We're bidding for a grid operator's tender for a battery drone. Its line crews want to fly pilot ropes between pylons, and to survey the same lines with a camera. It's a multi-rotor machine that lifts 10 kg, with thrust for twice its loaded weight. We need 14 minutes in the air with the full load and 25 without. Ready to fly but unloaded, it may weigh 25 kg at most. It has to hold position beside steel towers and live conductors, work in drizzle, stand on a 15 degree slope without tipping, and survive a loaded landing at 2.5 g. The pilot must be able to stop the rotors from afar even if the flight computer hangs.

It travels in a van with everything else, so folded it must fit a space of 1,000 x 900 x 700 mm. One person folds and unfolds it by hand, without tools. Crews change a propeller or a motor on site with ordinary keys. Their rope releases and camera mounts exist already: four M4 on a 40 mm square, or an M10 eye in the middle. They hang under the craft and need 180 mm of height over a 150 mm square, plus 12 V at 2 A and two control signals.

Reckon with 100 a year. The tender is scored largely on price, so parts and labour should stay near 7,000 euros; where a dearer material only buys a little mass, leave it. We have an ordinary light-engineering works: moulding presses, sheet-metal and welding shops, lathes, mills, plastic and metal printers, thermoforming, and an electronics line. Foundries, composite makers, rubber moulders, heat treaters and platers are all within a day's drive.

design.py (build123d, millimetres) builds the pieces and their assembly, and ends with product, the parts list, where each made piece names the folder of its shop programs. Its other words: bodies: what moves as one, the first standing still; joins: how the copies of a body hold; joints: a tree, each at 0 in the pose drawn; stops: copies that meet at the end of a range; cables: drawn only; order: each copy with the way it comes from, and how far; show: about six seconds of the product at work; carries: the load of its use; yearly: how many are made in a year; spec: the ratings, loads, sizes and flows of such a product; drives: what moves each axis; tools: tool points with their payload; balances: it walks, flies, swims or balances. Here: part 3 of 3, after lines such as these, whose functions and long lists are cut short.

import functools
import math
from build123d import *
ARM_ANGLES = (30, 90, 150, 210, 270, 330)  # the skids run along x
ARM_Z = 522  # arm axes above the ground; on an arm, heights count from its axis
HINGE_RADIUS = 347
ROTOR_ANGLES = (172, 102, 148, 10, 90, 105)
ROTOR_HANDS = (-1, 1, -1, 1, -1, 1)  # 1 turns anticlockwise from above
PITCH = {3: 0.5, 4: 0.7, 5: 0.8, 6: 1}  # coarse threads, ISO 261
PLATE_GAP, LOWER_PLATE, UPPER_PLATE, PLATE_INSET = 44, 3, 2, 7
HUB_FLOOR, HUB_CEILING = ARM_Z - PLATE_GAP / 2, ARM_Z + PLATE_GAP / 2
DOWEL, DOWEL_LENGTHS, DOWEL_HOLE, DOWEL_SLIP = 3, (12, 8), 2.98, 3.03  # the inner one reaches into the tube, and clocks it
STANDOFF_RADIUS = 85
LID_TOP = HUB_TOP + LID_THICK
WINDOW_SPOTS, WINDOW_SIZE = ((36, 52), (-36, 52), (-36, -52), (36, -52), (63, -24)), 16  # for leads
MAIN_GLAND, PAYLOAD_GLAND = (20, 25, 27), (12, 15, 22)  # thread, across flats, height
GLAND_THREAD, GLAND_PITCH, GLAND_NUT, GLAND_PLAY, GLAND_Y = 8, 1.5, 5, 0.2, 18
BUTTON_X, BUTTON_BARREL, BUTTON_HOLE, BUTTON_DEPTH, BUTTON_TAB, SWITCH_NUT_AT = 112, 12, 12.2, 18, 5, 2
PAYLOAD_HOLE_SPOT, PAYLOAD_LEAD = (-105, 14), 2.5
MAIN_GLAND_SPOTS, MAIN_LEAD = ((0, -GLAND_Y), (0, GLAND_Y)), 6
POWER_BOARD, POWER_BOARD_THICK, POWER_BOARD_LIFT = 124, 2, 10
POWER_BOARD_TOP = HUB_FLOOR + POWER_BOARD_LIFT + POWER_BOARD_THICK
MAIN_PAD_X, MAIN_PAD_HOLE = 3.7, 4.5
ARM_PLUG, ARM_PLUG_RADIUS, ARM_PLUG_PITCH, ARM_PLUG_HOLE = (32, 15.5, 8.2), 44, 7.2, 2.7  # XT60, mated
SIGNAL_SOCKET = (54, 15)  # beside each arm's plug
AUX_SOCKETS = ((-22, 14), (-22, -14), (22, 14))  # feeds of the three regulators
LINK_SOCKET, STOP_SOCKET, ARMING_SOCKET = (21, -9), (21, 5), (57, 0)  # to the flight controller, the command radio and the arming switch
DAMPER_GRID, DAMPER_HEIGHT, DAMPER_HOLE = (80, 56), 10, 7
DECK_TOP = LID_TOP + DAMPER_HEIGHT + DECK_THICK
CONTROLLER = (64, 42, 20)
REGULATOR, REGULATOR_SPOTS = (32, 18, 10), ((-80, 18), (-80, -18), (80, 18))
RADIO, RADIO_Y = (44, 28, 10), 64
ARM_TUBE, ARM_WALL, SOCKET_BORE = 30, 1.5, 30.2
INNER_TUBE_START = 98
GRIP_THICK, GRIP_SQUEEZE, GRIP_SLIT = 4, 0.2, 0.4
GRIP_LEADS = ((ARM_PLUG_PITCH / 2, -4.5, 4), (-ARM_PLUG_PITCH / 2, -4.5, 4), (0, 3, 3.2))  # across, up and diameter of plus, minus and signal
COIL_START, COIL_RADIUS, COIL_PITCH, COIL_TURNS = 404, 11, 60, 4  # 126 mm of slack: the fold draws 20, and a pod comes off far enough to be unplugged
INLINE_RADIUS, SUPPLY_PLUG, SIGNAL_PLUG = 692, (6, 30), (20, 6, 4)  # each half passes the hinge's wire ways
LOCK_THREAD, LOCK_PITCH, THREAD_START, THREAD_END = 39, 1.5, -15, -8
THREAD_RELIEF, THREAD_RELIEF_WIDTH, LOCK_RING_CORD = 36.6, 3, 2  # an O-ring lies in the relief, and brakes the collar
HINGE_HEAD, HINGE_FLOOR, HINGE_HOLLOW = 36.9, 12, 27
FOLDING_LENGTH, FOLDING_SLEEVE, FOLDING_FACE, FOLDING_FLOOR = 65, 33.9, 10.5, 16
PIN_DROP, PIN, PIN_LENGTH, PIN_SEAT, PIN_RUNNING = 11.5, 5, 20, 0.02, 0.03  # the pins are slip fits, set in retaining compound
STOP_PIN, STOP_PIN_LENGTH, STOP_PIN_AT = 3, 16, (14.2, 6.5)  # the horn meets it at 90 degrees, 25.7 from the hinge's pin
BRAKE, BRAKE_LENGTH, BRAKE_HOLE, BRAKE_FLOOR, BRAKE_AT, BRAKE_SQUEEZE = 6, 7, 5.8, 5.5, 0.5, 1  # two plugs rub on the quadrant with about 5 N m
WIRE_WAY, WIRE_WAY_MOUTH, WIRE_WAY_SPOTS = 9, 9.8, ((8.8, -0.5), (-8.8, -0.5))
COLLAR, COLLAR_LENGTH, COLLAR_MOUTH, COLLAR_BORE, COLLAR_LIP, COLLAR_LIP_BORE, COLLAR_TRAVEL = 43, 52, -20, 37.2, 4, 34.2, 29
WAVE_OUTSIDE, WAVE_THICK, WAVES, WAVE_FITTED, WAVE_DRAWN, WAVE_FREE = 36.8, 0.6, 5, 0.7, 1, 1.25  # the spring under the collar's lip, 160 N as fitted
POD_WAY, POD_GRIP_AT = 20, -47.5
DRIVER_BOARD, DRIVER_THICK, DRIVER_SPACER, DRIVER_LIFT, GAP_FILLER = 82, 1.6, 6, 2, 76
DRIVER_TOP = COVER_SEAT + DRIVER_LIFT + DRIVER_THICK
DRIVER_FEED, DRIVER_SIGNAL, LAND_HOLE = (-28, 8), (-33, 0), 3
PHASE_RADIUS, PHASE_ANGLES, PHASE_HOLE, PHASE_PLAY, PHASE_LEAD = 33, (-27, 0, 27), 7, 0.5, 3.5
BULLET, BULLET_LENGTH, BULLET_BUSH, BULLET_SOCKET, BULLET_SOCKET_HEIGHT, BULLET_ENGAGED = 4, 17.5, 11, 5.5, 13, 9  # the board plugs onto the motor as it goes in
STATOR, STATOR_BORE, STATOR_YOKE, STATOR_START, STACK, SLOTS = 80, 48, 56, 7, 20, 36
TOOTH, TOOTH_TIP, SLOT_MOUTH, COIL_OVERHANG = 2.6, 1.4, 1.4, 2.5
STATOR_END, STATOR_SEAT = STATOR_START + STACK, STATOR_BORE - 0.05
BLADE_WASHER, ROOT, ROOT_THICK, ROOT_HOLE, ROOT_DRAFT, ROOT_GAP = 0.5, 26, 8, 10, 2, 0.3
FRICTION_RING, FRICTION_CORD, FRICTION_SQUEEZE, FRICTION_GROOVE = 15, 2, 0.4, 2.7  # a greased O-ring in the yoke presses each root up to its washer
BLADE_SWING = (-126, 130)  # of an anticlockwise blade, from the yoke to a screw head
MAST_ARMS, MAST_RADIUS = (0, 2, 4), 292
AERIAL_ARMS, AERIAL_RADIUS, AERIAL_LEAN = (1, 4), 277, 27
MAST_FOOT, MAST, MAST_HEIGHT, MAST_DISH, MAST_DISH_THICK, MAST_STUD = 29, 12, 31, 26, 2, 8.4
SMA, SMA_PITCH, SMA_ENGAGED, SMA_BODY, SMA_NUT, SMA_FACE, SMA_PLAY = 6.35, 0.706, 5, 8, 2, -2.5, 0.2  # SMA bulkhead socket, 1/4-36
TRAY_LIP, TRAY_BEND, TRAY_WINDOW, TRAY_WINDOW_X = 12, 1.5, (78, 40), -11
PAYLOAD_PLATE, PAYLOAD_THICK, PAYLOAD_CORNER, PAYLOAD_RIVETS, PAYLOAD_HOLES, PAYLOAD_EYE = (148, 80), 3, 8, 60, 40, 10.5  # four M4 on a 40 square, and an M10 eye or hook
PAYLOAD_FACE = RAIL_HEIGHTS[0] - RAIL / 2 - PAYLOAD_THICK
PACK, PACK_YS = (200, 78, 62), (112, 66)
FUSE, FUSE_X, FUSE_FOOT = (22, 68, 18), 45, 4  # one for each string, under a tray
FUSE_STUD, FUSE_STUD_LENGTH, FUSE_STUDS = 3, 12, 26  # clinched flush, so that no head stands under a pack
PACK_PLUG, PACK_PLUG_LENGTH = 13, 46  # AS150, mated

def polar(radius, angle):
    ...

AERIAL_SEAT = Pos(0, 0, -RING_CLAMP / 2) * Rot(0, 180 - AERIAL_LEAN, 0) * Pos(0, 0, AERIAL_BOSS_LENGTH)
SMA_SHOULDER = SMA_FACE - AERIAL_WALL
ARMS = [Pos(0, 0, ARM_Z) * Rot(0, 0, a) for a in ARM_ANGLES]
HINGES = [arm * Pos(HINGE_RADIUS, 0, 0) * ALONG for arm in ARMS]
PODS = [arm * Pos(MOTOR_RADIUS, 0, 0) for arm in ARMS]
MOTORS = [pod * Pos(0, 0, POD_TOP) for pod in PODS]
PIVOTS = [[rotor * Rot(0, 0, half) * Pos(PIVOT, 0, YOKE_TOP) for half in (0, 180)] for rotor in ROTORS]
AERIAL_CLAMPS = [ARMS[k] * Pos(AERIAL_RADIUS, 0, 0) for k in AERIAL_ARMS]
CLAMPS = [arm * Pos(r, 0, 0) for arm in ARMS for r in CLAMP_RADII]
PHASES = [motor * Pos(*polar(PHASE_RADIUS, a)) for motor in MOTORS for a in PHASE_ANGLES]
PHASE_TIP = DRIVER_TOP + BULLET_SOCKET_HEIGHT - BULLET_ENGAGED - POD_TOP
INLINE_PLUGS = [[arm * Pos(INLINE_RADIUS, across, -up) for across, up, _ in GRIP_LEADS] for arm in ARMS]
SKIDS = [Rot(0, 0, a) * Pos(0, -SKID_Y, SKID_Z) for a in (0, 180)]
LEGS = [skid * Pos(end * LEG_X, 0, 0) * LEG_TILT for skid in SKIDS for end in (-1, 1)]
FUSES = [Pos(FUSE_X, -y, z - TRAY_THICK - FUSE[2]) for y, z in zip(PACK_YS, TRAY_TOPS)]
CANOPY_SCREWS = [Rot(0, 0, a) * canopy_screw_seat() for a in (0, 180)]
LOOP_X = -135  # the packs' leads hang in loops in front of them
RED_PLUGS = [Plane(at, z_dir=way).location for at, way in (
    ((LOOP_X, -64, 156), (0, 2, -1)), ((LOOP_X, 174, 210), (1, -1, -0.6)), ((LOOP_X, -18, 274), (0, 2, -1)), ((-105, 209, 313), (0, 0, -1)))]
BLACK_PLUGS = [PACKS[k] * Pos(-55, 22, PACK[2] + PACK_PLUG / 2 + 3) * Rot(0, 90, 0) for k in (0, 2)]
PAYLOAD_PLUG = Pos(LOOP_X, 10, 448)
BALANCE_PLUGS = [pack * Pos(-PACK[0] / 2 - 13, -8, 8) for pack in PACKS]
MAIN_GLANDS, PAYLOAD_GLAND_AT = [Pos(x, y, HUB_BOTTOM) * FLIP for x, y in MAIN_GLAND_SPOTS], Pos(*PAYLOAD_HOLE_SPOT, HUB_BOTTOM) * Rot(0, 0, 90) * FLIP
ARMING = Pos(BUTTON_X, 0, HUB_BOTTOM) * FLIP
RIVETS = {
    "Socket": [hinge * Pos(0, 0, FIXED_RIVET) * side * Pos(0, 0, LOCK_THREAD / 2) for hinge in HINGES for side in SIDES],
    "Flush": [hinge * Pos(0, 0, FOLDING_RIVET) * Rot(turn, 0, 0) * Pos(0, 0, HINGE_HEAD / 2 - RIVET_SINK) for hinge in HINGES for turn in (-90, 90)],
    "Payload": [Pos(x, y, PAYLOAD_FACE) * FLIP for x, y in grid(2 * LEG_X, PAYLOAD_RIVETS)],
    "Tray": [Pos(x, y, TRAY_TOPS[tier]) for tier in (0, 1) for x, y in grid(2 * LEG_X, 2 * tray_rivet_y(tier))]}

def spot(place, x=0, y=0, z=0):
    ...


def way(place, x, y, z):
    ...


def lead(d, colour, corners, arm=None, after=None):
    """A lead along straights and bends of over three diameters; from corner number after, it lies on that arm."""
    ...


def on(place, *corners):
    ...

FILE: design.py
def arm_leads(k):
    """Plus, minus and signal from the power board through the hinge to their plugs, the driver's own three from there, and three phases up to the stator."""
    arm, body, board = ARMS[k], f"arm {k + 1}", POWER_BOARD_TOP - ARM_Z
    mouth, level = ARM_PLUG_RADIUS + ARM_PLUG[0], board + ARM_PLUG[2] / 2
    across, up = WIRE_WAY_SPOTS[0]
    leads = []
    for (y, z, d), colour, phase, plug, (side, lift) in zip(GRIP_LEADS, ("red", "black", "white"), (-30, -150, 90), INLINE_PLUGS[k], ((1, -1.7), (-1, 0), (1, 2.1))):
        if y:
            land = (DRIVER_FEED[0], side * DRIVER_FEED[1])
            start, half, end = [(mouth, y, level)], SUPPLY_PLUG[1] / 2, [(*land, -z), (*land, DRIVER_TOP)]
        else:
            start, half, end = [(x, SIGNAL_SOCKET[1], board + 2) for x in (SIGNAL_SOCKET[0] + 2, 68)], SIGNAL_PLUG[0] / 2, [(*DRIVER_SIGNAL, DRIVER_TOP + 2)]
        beside = lambda at, share=1: (HINGE_RADIUS + at, side * share * across, up + lift)
        inner = on(arm, *start, *[(x, y, z) for x in (INNER_TUBE_START - 6, 115, 150)], beside(-60, 0.7), beside(-32, 0.7), beside(-HINGE_FLOOR - 4))
        coil = [(COIL_START + COIL_PITCH * n / 4, *polar(COIL_RADIUS, phase + 90 * n)) for n in range(4 * COIL_TURNS + 1)]
        leads.append(lead(d, colour, inner + on(arm, beside(FOLDING_FLOOR + 10), *coil) + on(plug, (-half - 10, 0, 0), (-half, 0, 0)), body, len(inner)))
        leads.append(lead(d, colour, on(plug, (half, 0, 0)) + on(PODS[k], (-60, y, -z), (POD_GRIP_AT + GRIP_THICK + 1, y, -z), *end), body, 0))
    for place, colour in zip(PHASES[3 * k:], ("yellow", "blue", "orange")):
        leads.append(lead(PHASE_LEAD, colour, on(place, (0, 0, PHASE_TIP + BULLET_LENGTH), (0, 0, STATOR_START - COIL_OVERHANG)), body, 0))
    return leads


def battery_leads():
    front, board = -PACK[0] / 2, HUB_FLOOR + POWER_BOARD_LIFT
    into = lambda plug, lead_in=22: on(plug, (0, 0, -PACK_PLUG_LENGTH / 2 - lead_in), (0, 0, -PACK_PLUG_LENGTH / 2))
    out_of = lambda plug, lead_out=22: on(plug, (0, 0, PACK_PLUG_LENGTH / 2), (0, 0, PACK_PLUG_LENGTH / 2 + lead_out))
    at_fuse = lambda k, *ys: on(FUSES[k], *[(0, FUSE[1] / 2 + y, FUSE[2] / 2) for y in ys])
    up_to = lambda x, y, z: [(x * MAIN_PAD_X, y * GLAND_Y, z), (x * MAIN_PAD_X, y * GLAND_Y, board)]
    red = [
        [(front, -142, 270), (LOOP_X, -142, 270), *into(RED_PLUGS[0], 66)],
        [(front, 126, 284), (LOOP_X, 126, 290), (LOOP_X - 8, 186, 284), *into(RED_PLUGS[1])],
        [(front, -96, 400), (LOOP_X, -96, 400), *into(RED_PLUGS[2], 66)],
        [(front, 92, 408), (LOOP_X + 8, 92, 408), (-118, 170, 395), *into(RED_PLUGS[3])],
        [*out_of(RED_PLUGS[1], 25), (-40, 115, 196), (-10, 70, 221), *at_fuse(0, 70, 0)],
        [*out_of(RED_PLUGS[3]), (-25, 228, 275), (14, 150, 322), *at_fuse(1, 40, 0)],
        [*at_fuse(0, -FUSE[1], -FUSE[1] - 36), (28, -178, 300), (28, -135, 450), *up_to(1, -1, 450)],
        [*at_fuse(1, -FUSE[1], -FUSE[1] - 26), (-4, -126, 450), *up_to(-1, -1, 450)]]
    black = [
        [*out_of(RED_PLUGS[0], 36), (-106, 42, 150), (-106, 42, 330), (-126, 42, 360), (-126, 42, 402), (front, 42, 402)],
        [*out_of(RED_PLUGS[2], 45), (LOOP_X + 6, 88, 282), (front, 88, 282)]]
    for plug, x, rise in zip(BLACK_PLUGS, (-1, 1), (4, 14)):
        _, y, z = spot(plug)
        black += [[(front, y, z - 40), (front - 20, y, z - 40), *into(plug, 42)], [*out_of(plug, 25), *up_to(x, 1, z + rise)]]
    balance = [on(plug, (13, y, 34), (0, y, 34), (0, y, 20)) for plug in BALANCE_PLUGS for y in (-6, 6)]
    return [lead(d, colour, corners) for d, colour, runs in ((MAIN_LEAD, "#d8382c", red), (MAIN_LEAD, "black", black), (2, "#d8382c", balance[::2]), (2, "black", balance[1::2])) for corners in runs]

def avionics_leads():
    sockets, under, port = POWER_BOARD_TOP + 5, LID_TOP + DAMPER_HEIGHT / 2, DECK_TOP + CONTROLLER[2] / 2
    end, flank, box_top = CONTROLLER[0] / 2, CONTROLLER[1] / 2, LID_TOP + REGULATOR[2]
    runs = [(3, "red", [(x, y, sockets), (x, y, under), (rx - math.copysign(REGULATOR[0] / 2, rx), y, under)]) for (x, y), (rx, _) in zip(AUX_SOCKETS, REGULATOR_SPOTS)]
    runs += [(2.5, "red", [(x + 8, y, box_top), (x + 8, y, port), (-end, y / 2, port)]) for x, y in REGULATOR_SPOTS[:2]]
    runs += [(2.5, "grey", [(0, side * (RADIO_Y - 8), box_top), (0, side * (RADIO_Y - 8), port), (0, side * flank, port)]) for side in (1, -1)]
    x, y = REGULATOR_SPOTS[2]
    to_payload = lambda side: [*on(PAYLOAD_GLAND_AT, *[(side * (PAYLOAD_LEAD + 0.5) / 2, 0, z) for z in (-31, PAYLOAD_GLAND[2] + 8)]), *on(PAYLOAD_PLUG, (0, side * 1.5, 12), (0, side * 1.5, 0))]
    runs += [
        (2.5, "red", [(x, y - REGULATOR[1] / 2, under), (x, -10, under), (76, -RADIO_Y - 2, under), (RADIO[0] / 2, -RADIO_Y - 2, under)]),
        (PAYLOAD_LEAD, "red", [(x - REGULATOR[0] / 2, 18.5, under), (8, 18.5, under), (8, 18.5, 528), (-50, 18.5, 528), *to_payload(1)]),
        (PAYLOAD_LEAD, "grey", [(end, -17, port), (*WINDOW_SPOTS[4], port), (*WINDOW_SPOTS[4], 534), (0, -28, 534), (-45, -2, 534), *to_payload(-1)]),
        (2.5, "grey", [(*LINK_SOCKET, sockets), (*LINK_SOCKET, under), (60, LINK_SOCKET[1], under), (60, LINK_SOCKET[1], port), (end, LINK_SOCKET[1], port)]),
        (2.5, "grey", [(*STOP_SOCKET, sockets), (*STOP_SOCKET, under), (0, STOP_SOCKET[1], under), (0, RADIO_Y - RADIO[1] / 2, under)]),
        (2.5, "grey", [spot(ARMING, z=-BUTTON_DEPTH - BUTTON_TAB), (BUTTON_X, 0, 532), (STANDOFF_RADIUS, 9, 532), (*ARMING_SOCKET, 532), (*ARMING_SOCKET, sockets)])]
    on_tube, in_notch = ARM_TUBE / 2 + 1.4, PLATE_GAP / 2 - 1.5
    through_caps = lambda y: [(162, y, 18), (153, y, in_notch), (92, y, in_notch)]
    for k, (wx, wy) in zip(MAST_ARMS, (WINDOW_SPOTS[0], WINDOW_SPOTS[1], WINDOW_SPOTS[3])):
        head = MAST_FOOT + MAST_HEIGHT
        along = on(ARMS[k], (MAST_RADIUS - 15, 0, head), (MAST_RADIUS - 15, 0, head - 8), (MAST_RADIUS - 8, 0, head - 18), (MAST_RADIUS - 9, 0, 23), (268, 0, 23),
                   *[(x, 0, on_tube) for x in (246, 236, 224, 202, 184)], *through_caps(1.2))
        wy -= math.copysign(3, wy)
        runs.append((2.5, "black", [*along, (wx, wy, ARM_Z + 16), (wx, wy, port), (math.copysign(end - 10, wx), math.copysign(flank, wy), port)]))
    for k, clamp, side in zip(AERIAL_ARMS, AERIAL_CLAMPS, (1, -1)):
        feed = on(clamp * AERIAL_SEAT, *[(x, 0, SMA_SHOULDER - SMA_BODY / 2) for x in (SMA_BODY, SMA_BODY + 6)])
        round_tube = [(204 - 7 * n, *polar(on_tube + 1.5, -90 - 30 * n)) for n in range(6)]
        along = on(ARMS[k], *[(x, 0, -on_tube - 1.5) for x in (245, 225)], *round_tube, *through_caps(-1.3))
        wx, wy = side * WINDOW_SPOTS[0][0], side * (WINDOW_SPOTS[0][1] + 3)
        runs.append((2, "black", [*feed, *along, (wx, wy, ARM_Z + 14), (wx, wy, under), (side * RADIO[0] / 2, wy, under)]))
    return [lead(*run) for run in runs]


# ================================================================ product
def made(folder, material, finish, **more):
    return {"folder": folder, "material": material, "finish": finish, **more}


def unit(name, material, finish, grams, **more):
    return {"bought": name, "material": material, "finish": finish, "grams": grams, **more}


def standard(name, finish="blackened steel"):
    return {"bought": name, "finish": finish}


def thread(male, d, pitch, start, end):
    return {"male": male, "d": d, "pitch": pitch, "from": [0, 0, start], "to": [0, 0, end]}


def copies(name, k, each=1):
    """The copies of a piece that belong to arm, leg or tier number k."""
    return [f"{name}-{k * each + n + 1}" for n in range(each)]


def every(name, count):
    return copies(name, 0, count)


def one(name, k):
    return f"{name}-{k + 1}"


def rivets(name, k, each=1):
    return copies(f"{name} rivet", k, each) + copies(f"{name} rivet mandrel", k, each)


def put(names, toward=None, travel=0, **more):
    step = {"put": [names] if isinstance(names, str) else names, **more}
    return {**step, "from": list(toward), "travel": travel} if toward else step


ALUMINIUM, HARD_ALUMINIUM, SHEET = "aluminium 6061-T6", "aluminium 7075-T6", "aluminium 5052-H32"
FOR_CARBON = HARD_ALUMINIUM
ANODISED, CARBON, BLACK = "#1c1c1f anodised", "#26272b anodised", "#222224 plastic"
MOTOR_KIT = "frameless outrunner motor kit 8120, 100 KV, 50 V, 60 A, 36 slots, 42 poles"
PACK_NAME = "lithium polymer battery pack 6S 22.2 V 12 Ah 15 C, with protection board, thermistor and balance plug"
AERIAL_NAME, SMA_NAME = "whip aerial 2.4 GHz with boot, SMA", "SMA right-angle bulkhead socket with nut, on a coaxial lead"
SWITCH_NAME = "panel push button 12 mm, latching, flush, 2 A"
BEARING_NAME = "ball bearing 6901-2RS, 12 x 24 x 6, sealed on both sides"
BULLET_NAME = "4 mm bullet plug, gold-plated, 70 A, floating in its insulating bush"
BLADE_NAME = "carbon fibre blade of a folding propeller 29 x 11 inch, {}, bushed root 10 x 8, 4,500 rpm, sold in matched and balanced pairs"
GLAND_NAME = "cable gland M{} x 1.5 with lock nut, nylon, seal for two leads of {} mm"
PIN_NAME = "hardened dowel pin {} m6 x {}, martensitic stainless steel, ISO 8734"
ABOVE, BELOW = (0, 0, 1), (0, 0, -1)
SIX = range(len(ARM_ANGLES))
BLADES = [copies("Blade CCW" if hand > 0 else "Blade CW", k // 2, 2) for k, hand in enumerate(ROTOR_HANDS)]
UNSCREWED = COLLAR_TRAVEL / LOCK_PITCH * 360  # the thread lets go after five turns and the collar slides the rest; one screw motion
ACROSS = [(a - turn) % 180 - 90 for a, turn in zip(ARM_ANGLES, ROTOR_ANGLES)]  # turns each propeller across its arm

PIECES = {
    "Lower plate": made("lower_plate", FOR_CARBON, CARBON),
    "Upper plate": made("upper_plate", FOR_CARBON, CARBON),
    "Avionics plate": made("avionics_plate", SHEET, ANODISED),
    "Canopy": made("canopy", "ASA", "#1c66c0 plastic"),
    "Canopy gasket": made("canopy_gasket", "foam", "black foam"),
    "Side wall": made("side_wall", "PA12", BLACK),
    "End wall": made("end_wall", "PA12", BLACK),
    "Root saddle": made("root_saddle", ALUMINIUM, ANODISED),
    "Root cap": made("root_cap", ALUMINIUM, ANODISED),
    "Power board": made("power_board", "FR4", "green"),
    "Controller deck": made("controller_deck", SHEET, ANODISED),
    "Inner tube": made("inner_tube", FOR_CARBON, CARBON),
    "Cord grip": made("cord_grip", "silicone", "black rubber"),
    "Pod grip": made("pod_grip", "silicone", "black rubber"),
    "Outer tube": made("outer_tube", FOR_CARBON, CARBON),
    "Fixed socket": made("fixed_socket", HARD_ALUMINIUM, ANODISED, threads=[thread(True, LOCK_THREAD, LOCK_PITCH, THREAD_START, THREAD_END)]),
    "Folding socket": made("folding_socket", HARD_ALUMINIUM, ANODISED),
    "Lock collar": made("lock_collar", ALUMINIUM, "#343234 anodised", threads=[thread(False, LOCK_THREAD, LOCK_PITCH, THREAD_START - COLLAR_MOUTH, THREAD_END - COLLAR_MOUTH)]),
    "Motor pod": made("motor_pod", ALUMINIUM, ANODISED),
    "Driver board": made("driver_board", "FR4", "green"),
    "Driver cover": made("driver_cover", ALUMINIUM, ANODISED),
    "Motor base": made("motor_base", ALUMINIUM, "#3a3a3e anodised"),
    "Motor shaft": made("motor_shaft", "stainless steel 420", "stainless steel"),
    "Motor bell": made("motor_bell", HARD_ALUMINIUM, ANODISED),
    "Flux ring": made("flux_ring", "mild steel S235", "#1c1c1f paint"),
    "Thrust washer": made("thrust_washer", "stainless steel 304", "stainless steel"),
    "Propeller yoke": made("propeller_yoke", HARD_ALUMINIUM, ANODISED),
    "Propeller cap": made("propeller_cap", HARD_ALUMINIUM, ANODISED),
    "Pivot sleeve": made("pivot_sleeve", "stainless steel 303", "stainless steel"),
    "Mast clamp": made("mast_clamp", "PA12", BLACK),
    "Aerial clamp": made("aerial_clamp", "PA12", BLACK),
    "Antenna mast": made("antenna_mast", ALUMINIUM, ANODISED),
    "Leg socket": made("leg_socket", ALUMINIUM, ANODISED),
    "Leg": made("leg", FOR_CARBON, CARBON),
    "Skid": made("skid", FOR_CARBON, CARBON),
    "Skid sleeve": made("skid_sleeve", "foam", "#38393d foam"),
    "Skid tee": made("skid_tee", "PA12", BLACK),
    "Rail tee": made("rail_tee", "PA12", BLACK),
    "Lower rail": made("lower_rail", FOR_CARBON, CARBON),
    "Upper rail": made("upper_rail", FOR_CARBON, CARBON),
    "Lower tray": made("lower_tray", SHEET, ANODISED),
    "Upper tray": made("upper_tray", SHEET, ANODISED),
    "Payload plate": made("payload_plate", ALUMINIUM, ANODISED),
    "Blade CW": unit(BLADE_NAME.format("clockwise"), "carbon fibre", "#3c3e45 plastic", 52),
    "Blade CCW": unit(BLADE_NAME.format("anticlockwise"), "carbon fibre", "#3c3e45 plastic", 52),
    "Stator core": unit(MOTOR_KIT, "electrical steel", "grey steel", 245),
    "Stator winding": unit(MOTOR_KIT, "copper", "copper", 135),
    "Magnet ring": unit(MOTOR_KIT, "NdFeB", "nickel", 65),
    "Bearing outer ring": unit(BEARING_NAME, "bearing steel", "steel", 7.5),
    "Bearing inner ring": unit(BEARING_NAME, "bearing steel", "steel", 3.5),
    "Shim": unit("bearing shim 12 x 15.5 x 0.5", "brass", "brass", 0.3),
    "Blade washer": unit("PTFE washer 10.2 x 22 x 0.5", "PTFE", "white plastic", 0.4),
    "Canopy washer": unit("rubber washer 4.1 x 8 x 1", "rubber", "black rubber", 0.05),
    "Friction ring": standard(f"ORING {FRICTION_RING}x{FRICTION_CORD}", "black rubber"),
    "Lock ring": standard(f"ORING 36x{LOCK_RING_CORD}", "black rubber"),  # drawn as stretched into its groove
    "Wave spring": unit(f"wave spring washer {COLLAR_LIP_BORE} x {WAVE_OUTSIDE} x {WAVE_THICK}, {WAVES} waves, free height {WAVE_FREE}, 17-7PH", "stainless spring steel", "stainless steel", 0.7, flexible=True),
    "Brake plug": unit(f"polyurethane round cord {BRAKE}, 90 Shore A, cut {BRAKE_LENGTH} long", "polyurethane rubber", "green rubber", 0.25),
    "Stop ring": standard("ORING 32x1.5", "black rubber"),  # drawn as stretched into its groove
    "Hinge pin": unit(PIN_NAME.format(PIN, PIN_LENGTH), "hardened stainless steel", "stainless steel", 3),
    "Stop pin": unit(PIN_NAME.format(STOP_PIN, STOP_PIN_LENGTH), "hardened stainless steel", "stainless steel", 0.9),
    "Root dowel": standard(f"ISO2338 {DOWEL}x{DOWEL_LENGTHS[0]}", "stainless steel"),
    "Saddle dowel": standard(f"ISO2338 {DOWEL}x{DOWEL_LENGTHS[1]}", "stainless steel"),
    **{f"{name} rivet{part}": unit(f"blind rivet 3.2 x {size}", material, finish, grams, set=True)
       for name, size in (("Socket", "10, dome, aluminium, grip 5 to 7"), ("Flush", "8, countersunk, aluminium, grip 3.5 to 5"),
                          ("Payload", "8, dome, aluminium, grip 3.5 to 5"), ("Tray", "6, dome, aluminium, grip 1.5 to 3.5"))
       for part, material, finish, grams in (("", "aluminium AlMg3.5", "aluminium", 0.2), (" mandrel", "mild steel", "zinc steel", 0.22))},
    "Wall insert": standard("INSERT M4x8", "brass"),
    "Mast insert": standard("INSERT M6x8", "brass"),
    "Canopy screw": standard("ISO7380 M4x10", "stainless steel"),
    "Standoff screw": standard("ISO7380 M3x8", "stainless steel"),
    "Board screw": standard("ISO7380 M3x6", "stainless steel"),
    "Cover screw": standard("ISO7380 M3x12", "stainless steel"),
    "Motor screw": standard("ISO7380 M4x10", "stainless steel"),
    "Leg socket screw": standard("ISO7380 M4x10", "stainless steel"),
    "Thrust screw": standard("ISO7380 M5x10", "stainless steel"),
    "Pod screw": standard("ISO4762 M4x14", "stainless steel"),
    "Propeller screw": standard("ISO4762 M4x14", "stainless steel"),
    "Pivot screw": standard("ISO7380 M6x20", "stainless steel"),
    "Locating screw": standard("ISO7380 M3x6", "stainless steel"),
    "Fuse stud": standard(f"STUD M{FUSE_STUD}x{FUSE_STUD_LENGTH}", "stainless steel"),
    "Fuse nut": standard("ISO10511 M3"),
    "Saddle screw": standard("ISO7380 M4x12", "stainless steel"),
    "Clamp screw": standard("ISO4762 M4x16", "stainless steel"),
    "Plate screw": standard("ISO7380 M4x10", "stainless steel"),
    "Leg bolt": standard("ISO4762 M4x35"),
    "Ear screw": standard("ISO4762 M3x16"),
    "Leg nut": standard("ISO10511 M4"),
    "Ear nut": standard("ISO10511 M3"),
    "Hub standoff": unit("hexagon standoff M3 x 44, female-female, aluminium", "aluminium", "red paint", 2.5, threads=[thread(False, 3, PITCH[3], 0, PLATE_GAP)]),
    "Board standoff": unit("hexagon standoff M3 x 10, female-female, aluminium", "aluminium", "red paint", 0.6, threads=[thread(False, 3, PITCH[3], 0, POWER_BOARD_LIFT)]),
    "Driver spacer": unit(f"aluminium round spacer M3 x {DRIVER_LIFT}, plain, outside {DRIVER_SPACER}", "aluminium", "aluminium", 0.1),
    "Gap filler": unit("two-part thermal gap filler, 3 W/m K, dispensed and cured in place", "silicone", "light blue rubber", 24),
    **{f"{name} gland{part}": unit(GLAND_NAME.format(size, lead), "nylon", "black plastic", grams * share, threads=[thread(not part, size, GLAND_PITCH, start, -GLAND_THREAD)])
       for name, size, lead, grams in (("Main", MAIN_GLAND[0], MAIN_LEAD, 12), ("Payload", PAYLOAD_GLAND[0], PAYLOAD_LEAD, 4))
       for part, start, share in (("", 0, 1), (" nut", -LOWER_PLATE, 0.25))},
    "Window grommet": unit("narrow rubber grommet, hole 16, bore 11, flange 19, 2 mm panel", "rubber", "black rubber", 1.2, flexible=True),
    "Wire liner": unit("silicone sleeving 8 x 9.2, cut 8 long", "silicone", "black rubber", 0.15),
    "Phase bush": unit(BULLET_NAME, "PPS", "black plastic", 0.4),
    "Phase plug": unit(BULLET_NAME, "brass", "gold", 1.6),
    "Phase socket": unit("4 mm bullet socket for boards, gold-plated, 70 A", "brass", "gold", 1.5),
    "Supply plug": unit("4 mm bullet plug and socket in sleeves, 70 A; plus has the pin and minus the socket, so that they can't be swapped", "nylon", "black plastic", 4),
    "Signal plug": unit("three-pole inline plug and socket, keyed and latched, 1.25 pitch, 1 A", "nylon", "white plastic", 0.6),
    "Main fuse": unit("bolt-down fuse 150 A 58 V in its covered holder", "nylon", "black plastic", 40),
    "Pack pad": unit("self-adhesive rubber strip 14 x 2, cut 190 long", "rubber EPDM", "black rubber", 6),
    "Damper": unit("rubber vibration damper, grommet type, 14 x 10", "rubber", "blue rubber", 1.2, flexible=True),
    "Skid plug": unit("tube end plug or cap, plug for tube dia. 20 x 1-2", "polyethylene", "black plastic", 1.5, flexible=True),
    "Arm plug": unit("XT60 plug and board socket, 60 A", "nylon", "yellow plastic", 9),
    "Red plug": unit("AS150 anti-spark plug and socket, 150 A", "nylon", "#d8283a plastic", 19),
    "Black plug": unit("AS150 plug and socket, 150 A", "nylon", "black plastic", 19),
    "Payload plug": unit("four-pole payload plug with cap, keyed: 12 V 5 A and two signals", "nylon", "#c01e2c plastic", 8),
    "Arming switch": unit(SWITCH_NAME, "stainless steel 304", "stainless steel", 5, threads=[thread(True, BUTTON_BARREL, 0.75, 0, -BUTTON_BARREL)]),
    "Arming button": unit(SWITCH_NAME, "stainless steel 304", "stainless steel", 0.8),
    "Switch nut": unit(SWITCH_NAME, "nickel brass", "nickel", 1.1, threads=[thread(False, BUTTON_BARREL, 0.75, -SWITCH_NUT_AT, -SWITCH_NUT_AT - 3)]),
    "Flight controller": unit("flight controller with three inertial units and barometer, 5 V 8 W", "aluminium", "dark grey paint", 90),
    "Regulator 5 V": unit("step-down regulator module 60 V to 5 V 3 A, fused", "aluminium", "blue paint", 18),
    "Regulator 12 V": unit("step-down regulator module 60 V to 12 V 3 A, fused", "aluminium", "blue paint", 18),
    "Radio": unit("radio link module 2.4 GHz, 5 to 12 V 2 W", "aluminium", "grey paint", 30),
    "Antenna": unit("satellite receiver and compass module, 5 V 0.5 W", "ABS", "white plastic", 60),
    "Aerial socket": unit(SMA_NAME, "brass", "gold", 4, threads=[thread(True, SMA, SMA_PITCH, SMA_SHOULDER, SMA_ENGAGED)]),
    "Aerial nut": unit(SMA_NAME, "brass", "gold", 0.4, threads=[thread(False, SMA, SMA_PITCH, SMA_FACE, SMA_FACE + SMA_NUT)]),
    "Aerial": unit(AERIAL_NAME, "TPE", "#141c2c plastic", 14, threads=[thread(False, SMA, SMA_PITCH, 0, SMA_ENGAGED)]),
    "Aerial boot": unit(AERIAL_NAME, "TPE", "#d8343c plastic", 4),
    "Cable tape": unit("hook-and-loop cable strap 20 wide", "fabric", "#9a9ca6 fabric", 2),
    "Battery": unit(PACK_NAME, "lithium polymer", "#b4b4ae plastic", 1520),
    "Balance plug": unit(PACK_NAME, "nylon", "white plastic", 3),
    "Battery strap": unit("hook-and-loop battery strap 25 x 350", "fabric", "black fabric", 9),
}


def arm_bodies(k):
    on_arm = {"Folding socket": 1, "Flush rivet": 2, "Flush rivet mandrel": 2, "Wave spring": 1, "Stop ring": 1, "Outer tube": 1, "Supply plug": 2, "Signal plug": 1,
              "Motor pod": 1, "Pod screw": 2, "Locating screw": 1, "Pod grip": 1, "Driver board": 1, "Phase socket": 3, "Driver spacer": 4, "Gap filler": 1, "Driver cover": 1, "Cover screw": 4,
              "Motor base": 1, "Motor screw": 4, "Phase bush": 3, "Phase plug": 3, "Stator core": 1, "Stator winding": 1, "Bearing outer ring": 2}
    on_rotor = {"Motor bell": 1, "Motor shaft": 1, "Flux ring": 1, "Magnet ring": 1, "Bearing inner ring": 2, "Shim": 1, "Thrust washer": 1, "Thrust screw": 1,
                "Propeller yoke": 1, "Propeller screw": 4, "Pivot sleeve": 2, "Friction ring": 2, "Blade washer": 2, "Propeller cap": 1, "Pivot screw": 2}
    n = k + 1
    return {
        f"arm {n}": [c for name, each in on_arm.items() for c in copies(name, k, each)] + copies("Wire liner", 6 + k, 2),
        f"collar {n}": copies("Lock collar", k),
        f"rotor {n}": [c for name, each in on_rotor.items() for c in copies(name, k, each)],
        **{f"blade {n}{half}": [blade] for half, blade in zip("ab", BLADES[k])}}


def arm_joints(k):
    n = k + 1
    return [
        {"name": f"fold {n}", "type": "hinge", "on": "frame", "moves": f"arm {n}", "at": spot(HINGES[k], y=-PIN_DROP), "axis": way(ARMS[k], 0, 1, 0), "range": [0, 90],
         "after": {f"lock {n}": UNSCREWED, f"rotor {n}": ACROSS[k]}, "holds_by": [one("Brake plug", 2 * k), one("Folding socket", k)]},
        # A union nut: the arm carries it, but its thread is on the fixed socket; listed on the arm alone
        {"name": f"lock {n}", "type": "screw", "on": f"arm {n}", "moves": f"collar {n}", "at": spot(HINGES[k]), "axis": way(ARMS[k], 1, 0, 0), "pitch": LOCK_PITCH, "range": [0, UNSCREWED],
         "comes_out": True, "holds_by": [one("Lock ring", k), one("Lock collar", k)]},
        {"name": f"rotor {n}", "type": "hinge", "on": f"arm {n}", "moves": f"rotor {n}", "at": spot(MOTORS[k], z=STATOR_END / 2), "axis": ABOVE},
        *[{"name": f"blade {n}{half}", "type": "hinge", "on": f"rotor {n}", "moves": f"blade {n}{half}", "at": spot(place, z=ROOT_THICK / 2), "axis": ABOVE, "range": sorted(ROTOR_HANDS[k] * end for end in BLADE_SWING),
           "holds_by": [friction, blade]} for half, place, friction, blade in zip("ab", PIVOTS[k], copies("Friction ring", k, 2), BLADES[k])]]


def arm_joins(k):
    same = [("Inner tube", "Fixed socket", "glue"), ("Outer tube", "Folding socket", "glue"), ("Outer tube", "Motor pod", "clamp"), ("Hinge pin", "Fixed socket", "glue"), ("Stop pin", "Fixed socket", "glue"),
            ("Cord grip", "Inner tube", "press"), ("Pod grip", "Motor pod", "press"), ("Gap filler", "Driver cover", "glue"),
            ("Stator core", "Motor base", "glue"), ("Motor shaft", "Motor bell", "press"), ("Flux ring", "Motor bell", "glue"), ("Magnet ring", "Flux ring", "glue")]
    several = [("Brake plug", 2, "Fixed socket", "press"), ("Wire liner", 2, "Fixed socket", "press"), ("Phase bush", 3, "Motor base", "glue"), ("Phase socket", 3, "Driver board", "solder"),
               ("Bearing outer ring", 2, "Motor base", "glue"), ("Bearing inner ring", 2, "Motor shaft", "press")]  # a j5 push fit, so that the rotor draws out
    return [
        *[[one(a, k), one(b, k), how] for a, b, how in same],
        *[[c, one(b, k), how] for a, each, b, how in several for c in copies(a, k, each)],
        *[[c, one("Folding socket", k), "press"] for c in copies("Wire liner", 6 + k, 2)],
        *[[one(dowel, k), saddle, "press"] for dowel, saddle in zip(("Root dowel", "Saddle dowel"), copies("Root saddle", k, 2))],
        [one("Arm plug", k), "Power board-1", "solder"]]  # only its socket half is soldered, and the arm's half unplugs


def thread_locks():
    """Every screw without a lock nut, but the canopy's two, has medium threadlocker and still comes out with a key; listed as glue"""
    held = [("Thrust screw", 1, "Motor shaft", 6), ("Pivot screw", 2, "Propeller yoke", 6), ("Propeller screw", 4, "Motor bell", 6), ("Motor screw", 4, "Motor base", 6),
            ("Cover screw", 4, "Motor pod", 6), ("Pod screw", 2, "Motor pod", 6), ("Locating screw", 1, "Motor pod", 6), ("Saddle screw", 2, "Root saddle", 12), ("Clamp screw", 2, "Root saddle", 12),
            ("Plate screw", 2, "Root cap", 12), ("Leg socket screw", 3, "Leg socket", 4), ("Antenna mast", 1, "Mast insert", 3)]
    return [[c, one(part, k), "glue"] for name, each, part, count in held for k in range(count) for c in copies(name, k, each)] + [
        [one(name, n), one(part, n % count), "glue"] for name, part, count in (("Standoff screw", "Hub standoff", 6), ("Board screw", "Board standoff", 4)) for n in range(2 * count)]


def frame_joins():
    # Thermally conductive tape holds these on the aluminium that cools them; listed as glue
    joins = [["Flight controller-1", "Controller deck-1", "glue"], *[[c, "Avionics plate-1", "glue"] for c in (*every("Regulator 5 V", 2), "Regulator 12 V-1", *every("Radio", 2))]]
    # These are self-adhesive.
    joins += [["Canopy gasket-1", "Upper plate-1", "glue"], *[[c, f"{name} tray-1", "glue"] for tier, name in enumerate(("Lower", "Upper")) for c in copies("Pack pad", tier, 4)]]
    joins += [[one("Antenna", n), one("Antenna mast", n), "glue"] for n in range(len(MAST_ARMS))]
    joins += [[c, f"{name} tray-1", "press"] for tier, name in enumerate(("Lower", "Upper")) for c in copies("Fuse stud", tier, 2)]
    # The inserts are melted in; listed as pressed
    joins += [[one(name, n), one(part, n), "press"] for name, part, count in (("Mast insert", "Mast clamp", 3), ("Wall insert", "End wall", 2)) for n in range(count)]
    joins += [[*rivets(name, k), "press"] for name, places in RIVETS.items() for k in range(len(places))]
    for n, k in enumerate(MAST_ARMS):
        joins += [[one("Mast clamp", n), one("Fixed socket", k), "clamp"], [one("Cable tape", n), one("Inner tube", k), "tie"]]
    for n, k in enumerate(AERIAL_ARMS):
        joins += [[one("Aerial clamp", n), one("Fixed socket", k), "clamp"]]
    for k in range(4):
        joins += [[one("Skid tee", k), one("Leg", k), "clamp"], [one("Skid tee", k), one("Skid", k // 2), "clamp"],
                  [one("Skid sleeve", k), one("Skid", k // 2), "press"], [one("Skid plug", k), one("Skid", k // 2), "press"],
                  [one("Battery strap", k), one("Battery", k), "tie"], [one("Battery strap", k), ("Lower tray-1", "Upper tray-1")[k // 2], "tie"], [one("Payload rivet", k), "Payload plate-1", "stake"]]
        for tier, name in enumerate(("Lower", "Upper")):
            joins += [[one("Rail tee", 4 * tier + k), one("Leg", k), "clamp"], [one("Rail tee", 4 * tier + k), one(f"{name} rail", (0, 1, 1, 0)[k]), "glue"],
                      [one("Tray rivet", 4 * tier + k), f"{name} tray-1", "stake"]]  # its head bears on the tray and its bulb is upset inside the rail
    return joins


def arm_steps(k):
    """An arm is built on the bench, from the hinge both ways; rotor, motor and pod are built aside."""
    n, c = k + 1, lambda name, each=1: copies(name, k, each)
    outward, inward, left, right = way(ARMS[k], 1, 0, 0), way(ARMS[k], -1, 0, 0), way(ARMS[k], 0, 1, 0), way(ARMS[k], 0, -1, 0)
    outer, inner = c("Bearing outer ring", 2), c("Bearing inner ring", 2)
    # Each rotor is balanced to G6.3, with epoxy putty inside the bell's rim, before it gets its shim.
    # A sleeve on the inner ring then presses the upper bearing down to the shim, with the shaft's head on the anvil.
    rotor = [put(c("Motor bell")), put(c("Motor shaft"), ABOVE, 45), put(c("Flux ring"), BELOW, 35), put(c("Magnet ring"), BELOW, 35),
             put(c("Shim"), BELOW, 35), put([outer[1], inner[1]], BELOW, 35)]
    # The press guides the rotor over the stator. Its shaft enters the lower bearing, whose inner ring stands on the anvil, as the upper bearing slips into its seat.
    motor = [
        put(c("Motor base")), put([outer[0], inner[0]], BELOW, 15), put(c("Stator core") + c("Stator winding"), ABOVE, 30),
        *[put([bush, plug], BELOW, 15) for bush, plug in zip(c("Phase bush", 3), c("Phase plug", 3))],
        {"group": f"rotor {n}", "steps": rotor}, put(f"@rotor {n}", ABOVE, 40), put(c("Thrust washer"), BELOW, 10), put(c("Thrust screw"), BELOW, 20)]
    # The driver comes with its three leads on. They are fed out through the boss as it goes in, and are plugged to the arm's before the pod slides on.
    pod = [
        put(c("Motor pod")), {"group": f"motor {n}", "steps": motor}, put(f"@motor {n}", ABOVE, 30), put(c("Motor screw", 4), BELOW, 45),
        {"group": f"driver {n}", "steps": [put(c("Driver board")), put(c("Phase socket", 3), ABOVE, 10)]}, put(f"@driver {n}", BELOW, 30), put(c("Pod grip"), inward, 50),
        put(c("Driver spacer", 4), BELOW, 15), put(c("Gap filler"), in_place="poured"), put(c("Driver cover"), BELOW, 15), put(c("Cover screw", 4), BELOW, 20)]
    folding = [put(c("Folding socket")), put(copies("Wire liner", 6 + k, 2), inward, 50), put(c("Outer tube"), outward, 60), put(rivets("Flush", 2 * k), ABOVE, 20), put(rivets("Flush", 2 * k + 1), BELOW, 20)]
    steps = [
        put(c("Fixed socket")), put(c("Wire liner", 2), outward, 25), put(c("Lock ring"), in_place="opened"), put(c("Inner tube"), inward, 60), put(rivets("Socket", 2 * k), left, 20), put(rivets("Socket", 2 * k + 1), right, 20),
        {"group": f"folding half {n}", "steps": folding}, put(f"@folding half {n}", outward, 45), put(c("Hinge pin"), left, 40), put(c("Stop pin"), left, 30), put(c("Brake plug", 2), ABOVE, 20),
        put(c("Wave spring"), outward, 390), put(c("Lock collar"), outward, 430), put(c("Stop ring"), outward, 360), put(c("Supply plug", 2) + c("Signal plug"), outward, 90), put(c("Cord grip"), inward, 10),
        {"group": f"pod {n}", "steps": pod}, put(f"@pod {n}", outward, 50), put(c("Locating screw"), right, 15), put(c("Pod screw", 2), ABOVE, 25)]
    clamps = [("Mast clamp", MAST_ARMS, 12 + 4), ("Aerial clamp", AERIAL_ARMS, 12 + 4 + len(MAST_ARMS))]
    for name, arms, first_ear in clamps:
        if k in arms:
            m = arms.index(k)
            steps += [put(one(name, m), inward, 210), put(one("Ear screw", first_ear + m), ABOVE, 30), put(one("Ear nut", first_ear + m), BELOW, 15)]
    return {"group": f"arm {n}", "steps": steps}


def tier_steps(tier):
    name, tees = ("Lower", "Upper")[tier], copies("Rail tee", tier, 4)
    payload = [] if tier else [put("Payload plate-1", BELOW, 10), put(rivets("Payload", 0, 4), BELOW, 20)]
    return {"group": f"tier {tier + 1}", "steps": [
        put(f"{name} tray-1"), put(copies("Fuse stud", tier, 2), ABOVE, 15), put(one("Main fuse", tier), BELOW, 15), put(copies("Fuse nut", tier, 2), BELOW, 20), put(copies("Pack pad", tier, 4), ABOVE, 15),
        put(every(f"{name} rail", 2), BELOW, 20), put(rivets("Tray", tier, 4), ABOVE, 20), *payload, put(tees[:2], (0, -1, 0), 35), put(tees[2:], (0, 1, 0), 35)]}


def skid_steps(side):
    ends = [way(SKIDS[side], end, 0, 0) for end in (1, -1)]
    tees, sleeves, plugs = (copies(name, side, 2) for name in ("Skid tee", "Skid sleeve", "Skid plug"))
    return {"group": f"skid {side + 1}", "steps": [put(one("Skid", side))] + [
        step for k in (0, 1) for step in (put(tees[1 - k], ends[k], 250), put(sleeves[k], ends[k], 210), put(plugs[k], ends[k], 20))]}


def gear_steps():
    down = [way(LEGS[k], 0, 0, -1) for k in (0, 2)]
    steps = [put(copies("Leg", 0, 2), down[0], 50), tier_steps(1), put("@tier 2", down[0], 400), tier_steps(0), put("@tier 1", down[0], 260), put(copies("Leg", 1, 2), down[1], 320)]
    for k, place in enumerate(LEGS):
        out = (-1, 1)[k % 2]
        steps += [put(one("Leg bolt", k), way(place, out, 0, 0), 45), put(one("Leg nut", k), way(place, -out, 0, 0), 15)]
    for side in (0, 1):
        place, tees = LEGS[2 * side], [8 + 4 * tier + 2 * side + k for tier in (0, 1) for k in (0, 1)]
        steps += [skid_steps(side), put(f"@skid {side + 1}", down[side], 45),
                  put(copies("Ear screw", side, 4), way(place, 0, -1, 0), 25), put(copies("Ear nut", side, 4), way(place, 0, 1, 0), 15),
                  put([one("Ear screw", k) for k in tees], way(place, -1, 0, 0), 25), put([one("Ear nut", k) for k in tees], way(place, 1, 0, 0), 15)]
    return steps


def propeller_steps(k):
    """A propeller is built and balanced aside, and goes on or comes off with four screws."""
    c = lambda name, each=1: copies(name, k, each)
    steps = [put(c("Propeller yoke")), put(c("Friction ring", 2), ABOVE, 10), put(c("Pivot sleeve", 2), ABOVE, 10), put(BLADES[k], ABOVE, 30), put(c("Blade washer", 2), ABOVE, 10),
             put(c("Propeller cap"), ABOVE, 10), put(c("Pivot screw", 2), ABOVE, 30)]
    return [{"group": f"propeller {k + 1}", "steps": steps}, put(f"@propeller {k + 1}", ABOVE, 15), put(c("Propeller screw", 4), ABOVE, 35)]


def saddle_steps(n):
    dowel = one(("Root dowel", "Saddle dowel")[n % 2], n // 2)
    return [{"group": f"saddle {n + 1}", "steps": [put(one("Root saddle", n)), put(dowel, BELOW, 15)]}, put(f"@saddle {n + 1}", ABOVE, 10), put(copies("Saddle screw", n, 2), BELOW, 20)]


def aerial_steps(k):
    seat = AERIAL_CLAMPS[k] * AERIAL_SEAT
    return [put(one("Aerial socket", k), way(seat, 1, 0, 0), 12), put(one("Aerial nut", k), way(seat, 0, 0, 1), 15), put([one("Aerial", k), one("Aerial boot", k)], way(seat, 0, 0, 1), 20)]


# The hub stands on its own gear while each arm is laid in and clamped; the antennas' leads are laid in the caps' notches before the upper plate closes them.
ORDER = [
    put("Lower plate-1"), put(every("Leg socket", 4), BELOW, 20), put(every("Leg socket screw", 12), ABOVE, 20), *[step for n in range(len(CLAMPS)) for step in saddle_steps(n)],
    put([*every("Main gland", 2), "Payload gland-1"], BELOW, 15), put([*every("Main gland nut", 2), "Payload gland nut-1"], ABOVE, 15),
    put(["Arming switch-1", "Arming button-1"], BELOW, 30), put("Switch nut-1", ABOVE, 25),
    put(every("Board standoff", 4), ABOVE, 10), put(copies("Board screw", 0, 4), BELOW, 15), put(every("Hub standoff", 6), ABOVE, 10), put(copies("Standoff screw", 0, 6), BELOW, 15),
    {"group": "power board", "steps": [put("Power board-1"), put(every("Arm plug", 6), ABOVE, 10)]}, put("@power board", ABOVE, 50), put(copies("Board screw", 1, 4), ABOVE, 15),
    *gear_steps(),
    *[step for k in SIX for step in (arm_steps(k), put(f"@arm {k + 1}", ABOVE, 50), put(copies("Root cap", k, 2), ABOVE, 30), put(copies("Clamp screw", k, 4), ABOVE, 35))],
    put(every("Mast insert", 3), ABOVE, 15), put(every("Antenna mast", 3), ABOVE, 15), put(every("Antenna", 3), ABOVE, 10), put(every("Cable tape", 3), in_place="wound"),
    *[step for k in range(len(AERIAL_ARMS)) for step in aerial_steps(k)],
    put(every("Side wall", 4) + every("End wall", 2), ABOVE, 20),
    *[put(one("Wall insert", k), way(place, 0, 0, 1), 15) for k, place in enumerate(CANOPY_SCREWS)],
    put("Upper plate-1", ABOVE, 60), put(every("Plate screw", 24), ABOVE, 20),
    put("Avionics plate-1", ABOVE, 10), put(copies("Standoff screw", 1, 6), ABOVE, 15),
    put(every("Window grommet", 5) + every("Damper", 4), ABOVE, 15), put("Controller deck-1", ABOVE, 15), put("Flight controller-1", ABOVE, 10),
    put([*every("Regulator 5 V", 2), "Regulator 12 V-1", *every("Radio", 2)], ABOVE, 15), put("Canopy gasket-1", ABOVE, 40),
    put("Canopy-1", ABOVE, 110), *[put(one(name, k), way(place, 0, 0, 1), 20) for k, place in enumerate(CANOPY_SCREWS) for name in ("Canopy washer", "Canopy screw")],
    *[step for k in SIX for step in propeller_steps(k)],
    *[put([one("Battery", k), one("Balance plug", k)], path=[[0, 0, TRAY_LIP], [-210, 0, 0]]) for k in range(4)], put(every("Battery strap", 4), in_place="wound"),
    put(every("Red plug", 4) + every("Black plug", 2) + ["Payload plug-1"], (-1, 0, 0), 90)]

SPUN = [hand * 1800 + across for hand, across in zip(ROTOR_HANDS, ACROSS)]
INWARD = [90 if (turn + across - a) % 360 == 90 else -90 for a, turn, across in zip(ARM_ANGLES, ROTOR_ANGLES, ACROSS)]

product = {
    "name": "Folding hexacopter, 1,600 mm",
    "yearly": 100,
    "balances": True,
    "pieces": PIECES,
    "bodies": {"frame": ["Lower plate-1"], "button": ["Arming button-1"], **{name: held for k in SIX for name, held in arm_bodies(k).items()}},
    "joins": [join for k in SIX for join in arm_joins(k)] + frame_joins() + thread_locks(),
    "joints": [*[joint for k in SIX for joint in arm_joints(k)],
               {"name": "arming", "type": "slide", "on": "frame", "moves": "button", "at": spot(ARMING, z=1.5), "axis": ABOVE, "range": [0, 1.5]}],
    "stops": [{"joint": f"fold {k + 1}", "at": at, "between": [one("Folding socket", k), one(stop, k)]} for k in SIX for at, stop in ((0, "Fixed socket"), (90, "Stop pin"))],
    # 0.095 N m an ampere. Hover at 30 kg: 49 N a rotor, 2,500 rpm, 1.7 N m. Twice that thrust: 3,600 rpm, 3.4 N m, 36 A at 39 V. The drivers' limit of 40 A gives 3.8 N m.
    "drives": [{"joint": f"rotor {k + 1}", "by": [one("Stator core", k), one("Magnet ring", k)], "rated": 1.8, "peak": 3.6, "speed": 21600, "brake": False} for k in SIX],
    "tools": [{"on": "Payload plate-1", "at": [0, 0, PAYLOAD_FACE], "payload_kg": 10}],
    "carries": [{"on": ["Payload plate-1"], "newtons": 100}],
    # Rails:
    #   44.4 V (50.4 full), 70 A in hover at 30 kg, 240 A at most: two strings, each of a lower and an upper 6S pack, through AS150 plugs, a 150 A fuse, 8 AWG leads and a gland
    #     to the power board, which has a 60 A fuse for each arm and a 2 A fuse for each regulator. The frame is tied to neither pole.
    #   5 V 3 A, twice: regulators on the power board's feeds, for the flight controller, three antennas and the command radio.
    #   12 V 3 A: a third regulator, for the video radio and the payload plug, which also has two signals from the flight controller (a release, a camera's trigger).
    # Each motor: its driver board in the pod, fed through an XT60 plug, two 12 AWG wires in the arm and two bullet plugs; three bullet plugs to the phases; no brake or encoder.
    #   The driver measures its current on a shunt and holds it to 40 A; at 60 A, which its copper bears, a comparator shuts the bridge.
    # Each driver's throttle: flight controller, link lead, the power board's gate, signal lead in the arm. Its current, speed and temperature come back on that lead's third core.
    # Stop: the gate passes the throttles only while the arming switch is latched in and the command radio's stop line is low. Both are wired to the power board,
    #   past the flight controller, so the radio stops all six rotors from afar even if that hangs. The plugs isolate the packs.
    # Signal, regulator, antenna and balance leads have several cores, and each is drawn as one
    "cables": [c for k in SIX for c in arm_leads(k)] + battery_leads() + avionics_leads(),
    "order": ORDER,
    "show": [
        {"move": {f"rotor {k + 1}": SPUN[k] for k in SIX}, "seconds": 3, "steady": True},
        {"move": {**{f"lock {k + 1}": UNSCREWED for k in SIX}, **{f"blade {k + 1}{half}": side * INWARD[k] for k in SIX for half, side in (("a", 1), ("b", -1))}}, "seconds": 1},
        {"move": {f"fold {k + 1}": 90 for k in SIX}, "seconds": 1.2},
        {"move": {f"fold {k + 1}": 0 for k in SIX}, "seconds": 1.2}],
    "spec": {"grams": 20000, "volts": 44.4, "watts": 1800, "mates": [["Payload plate-1", f"holes {PAYLOAD_HOLES}"]]},
}
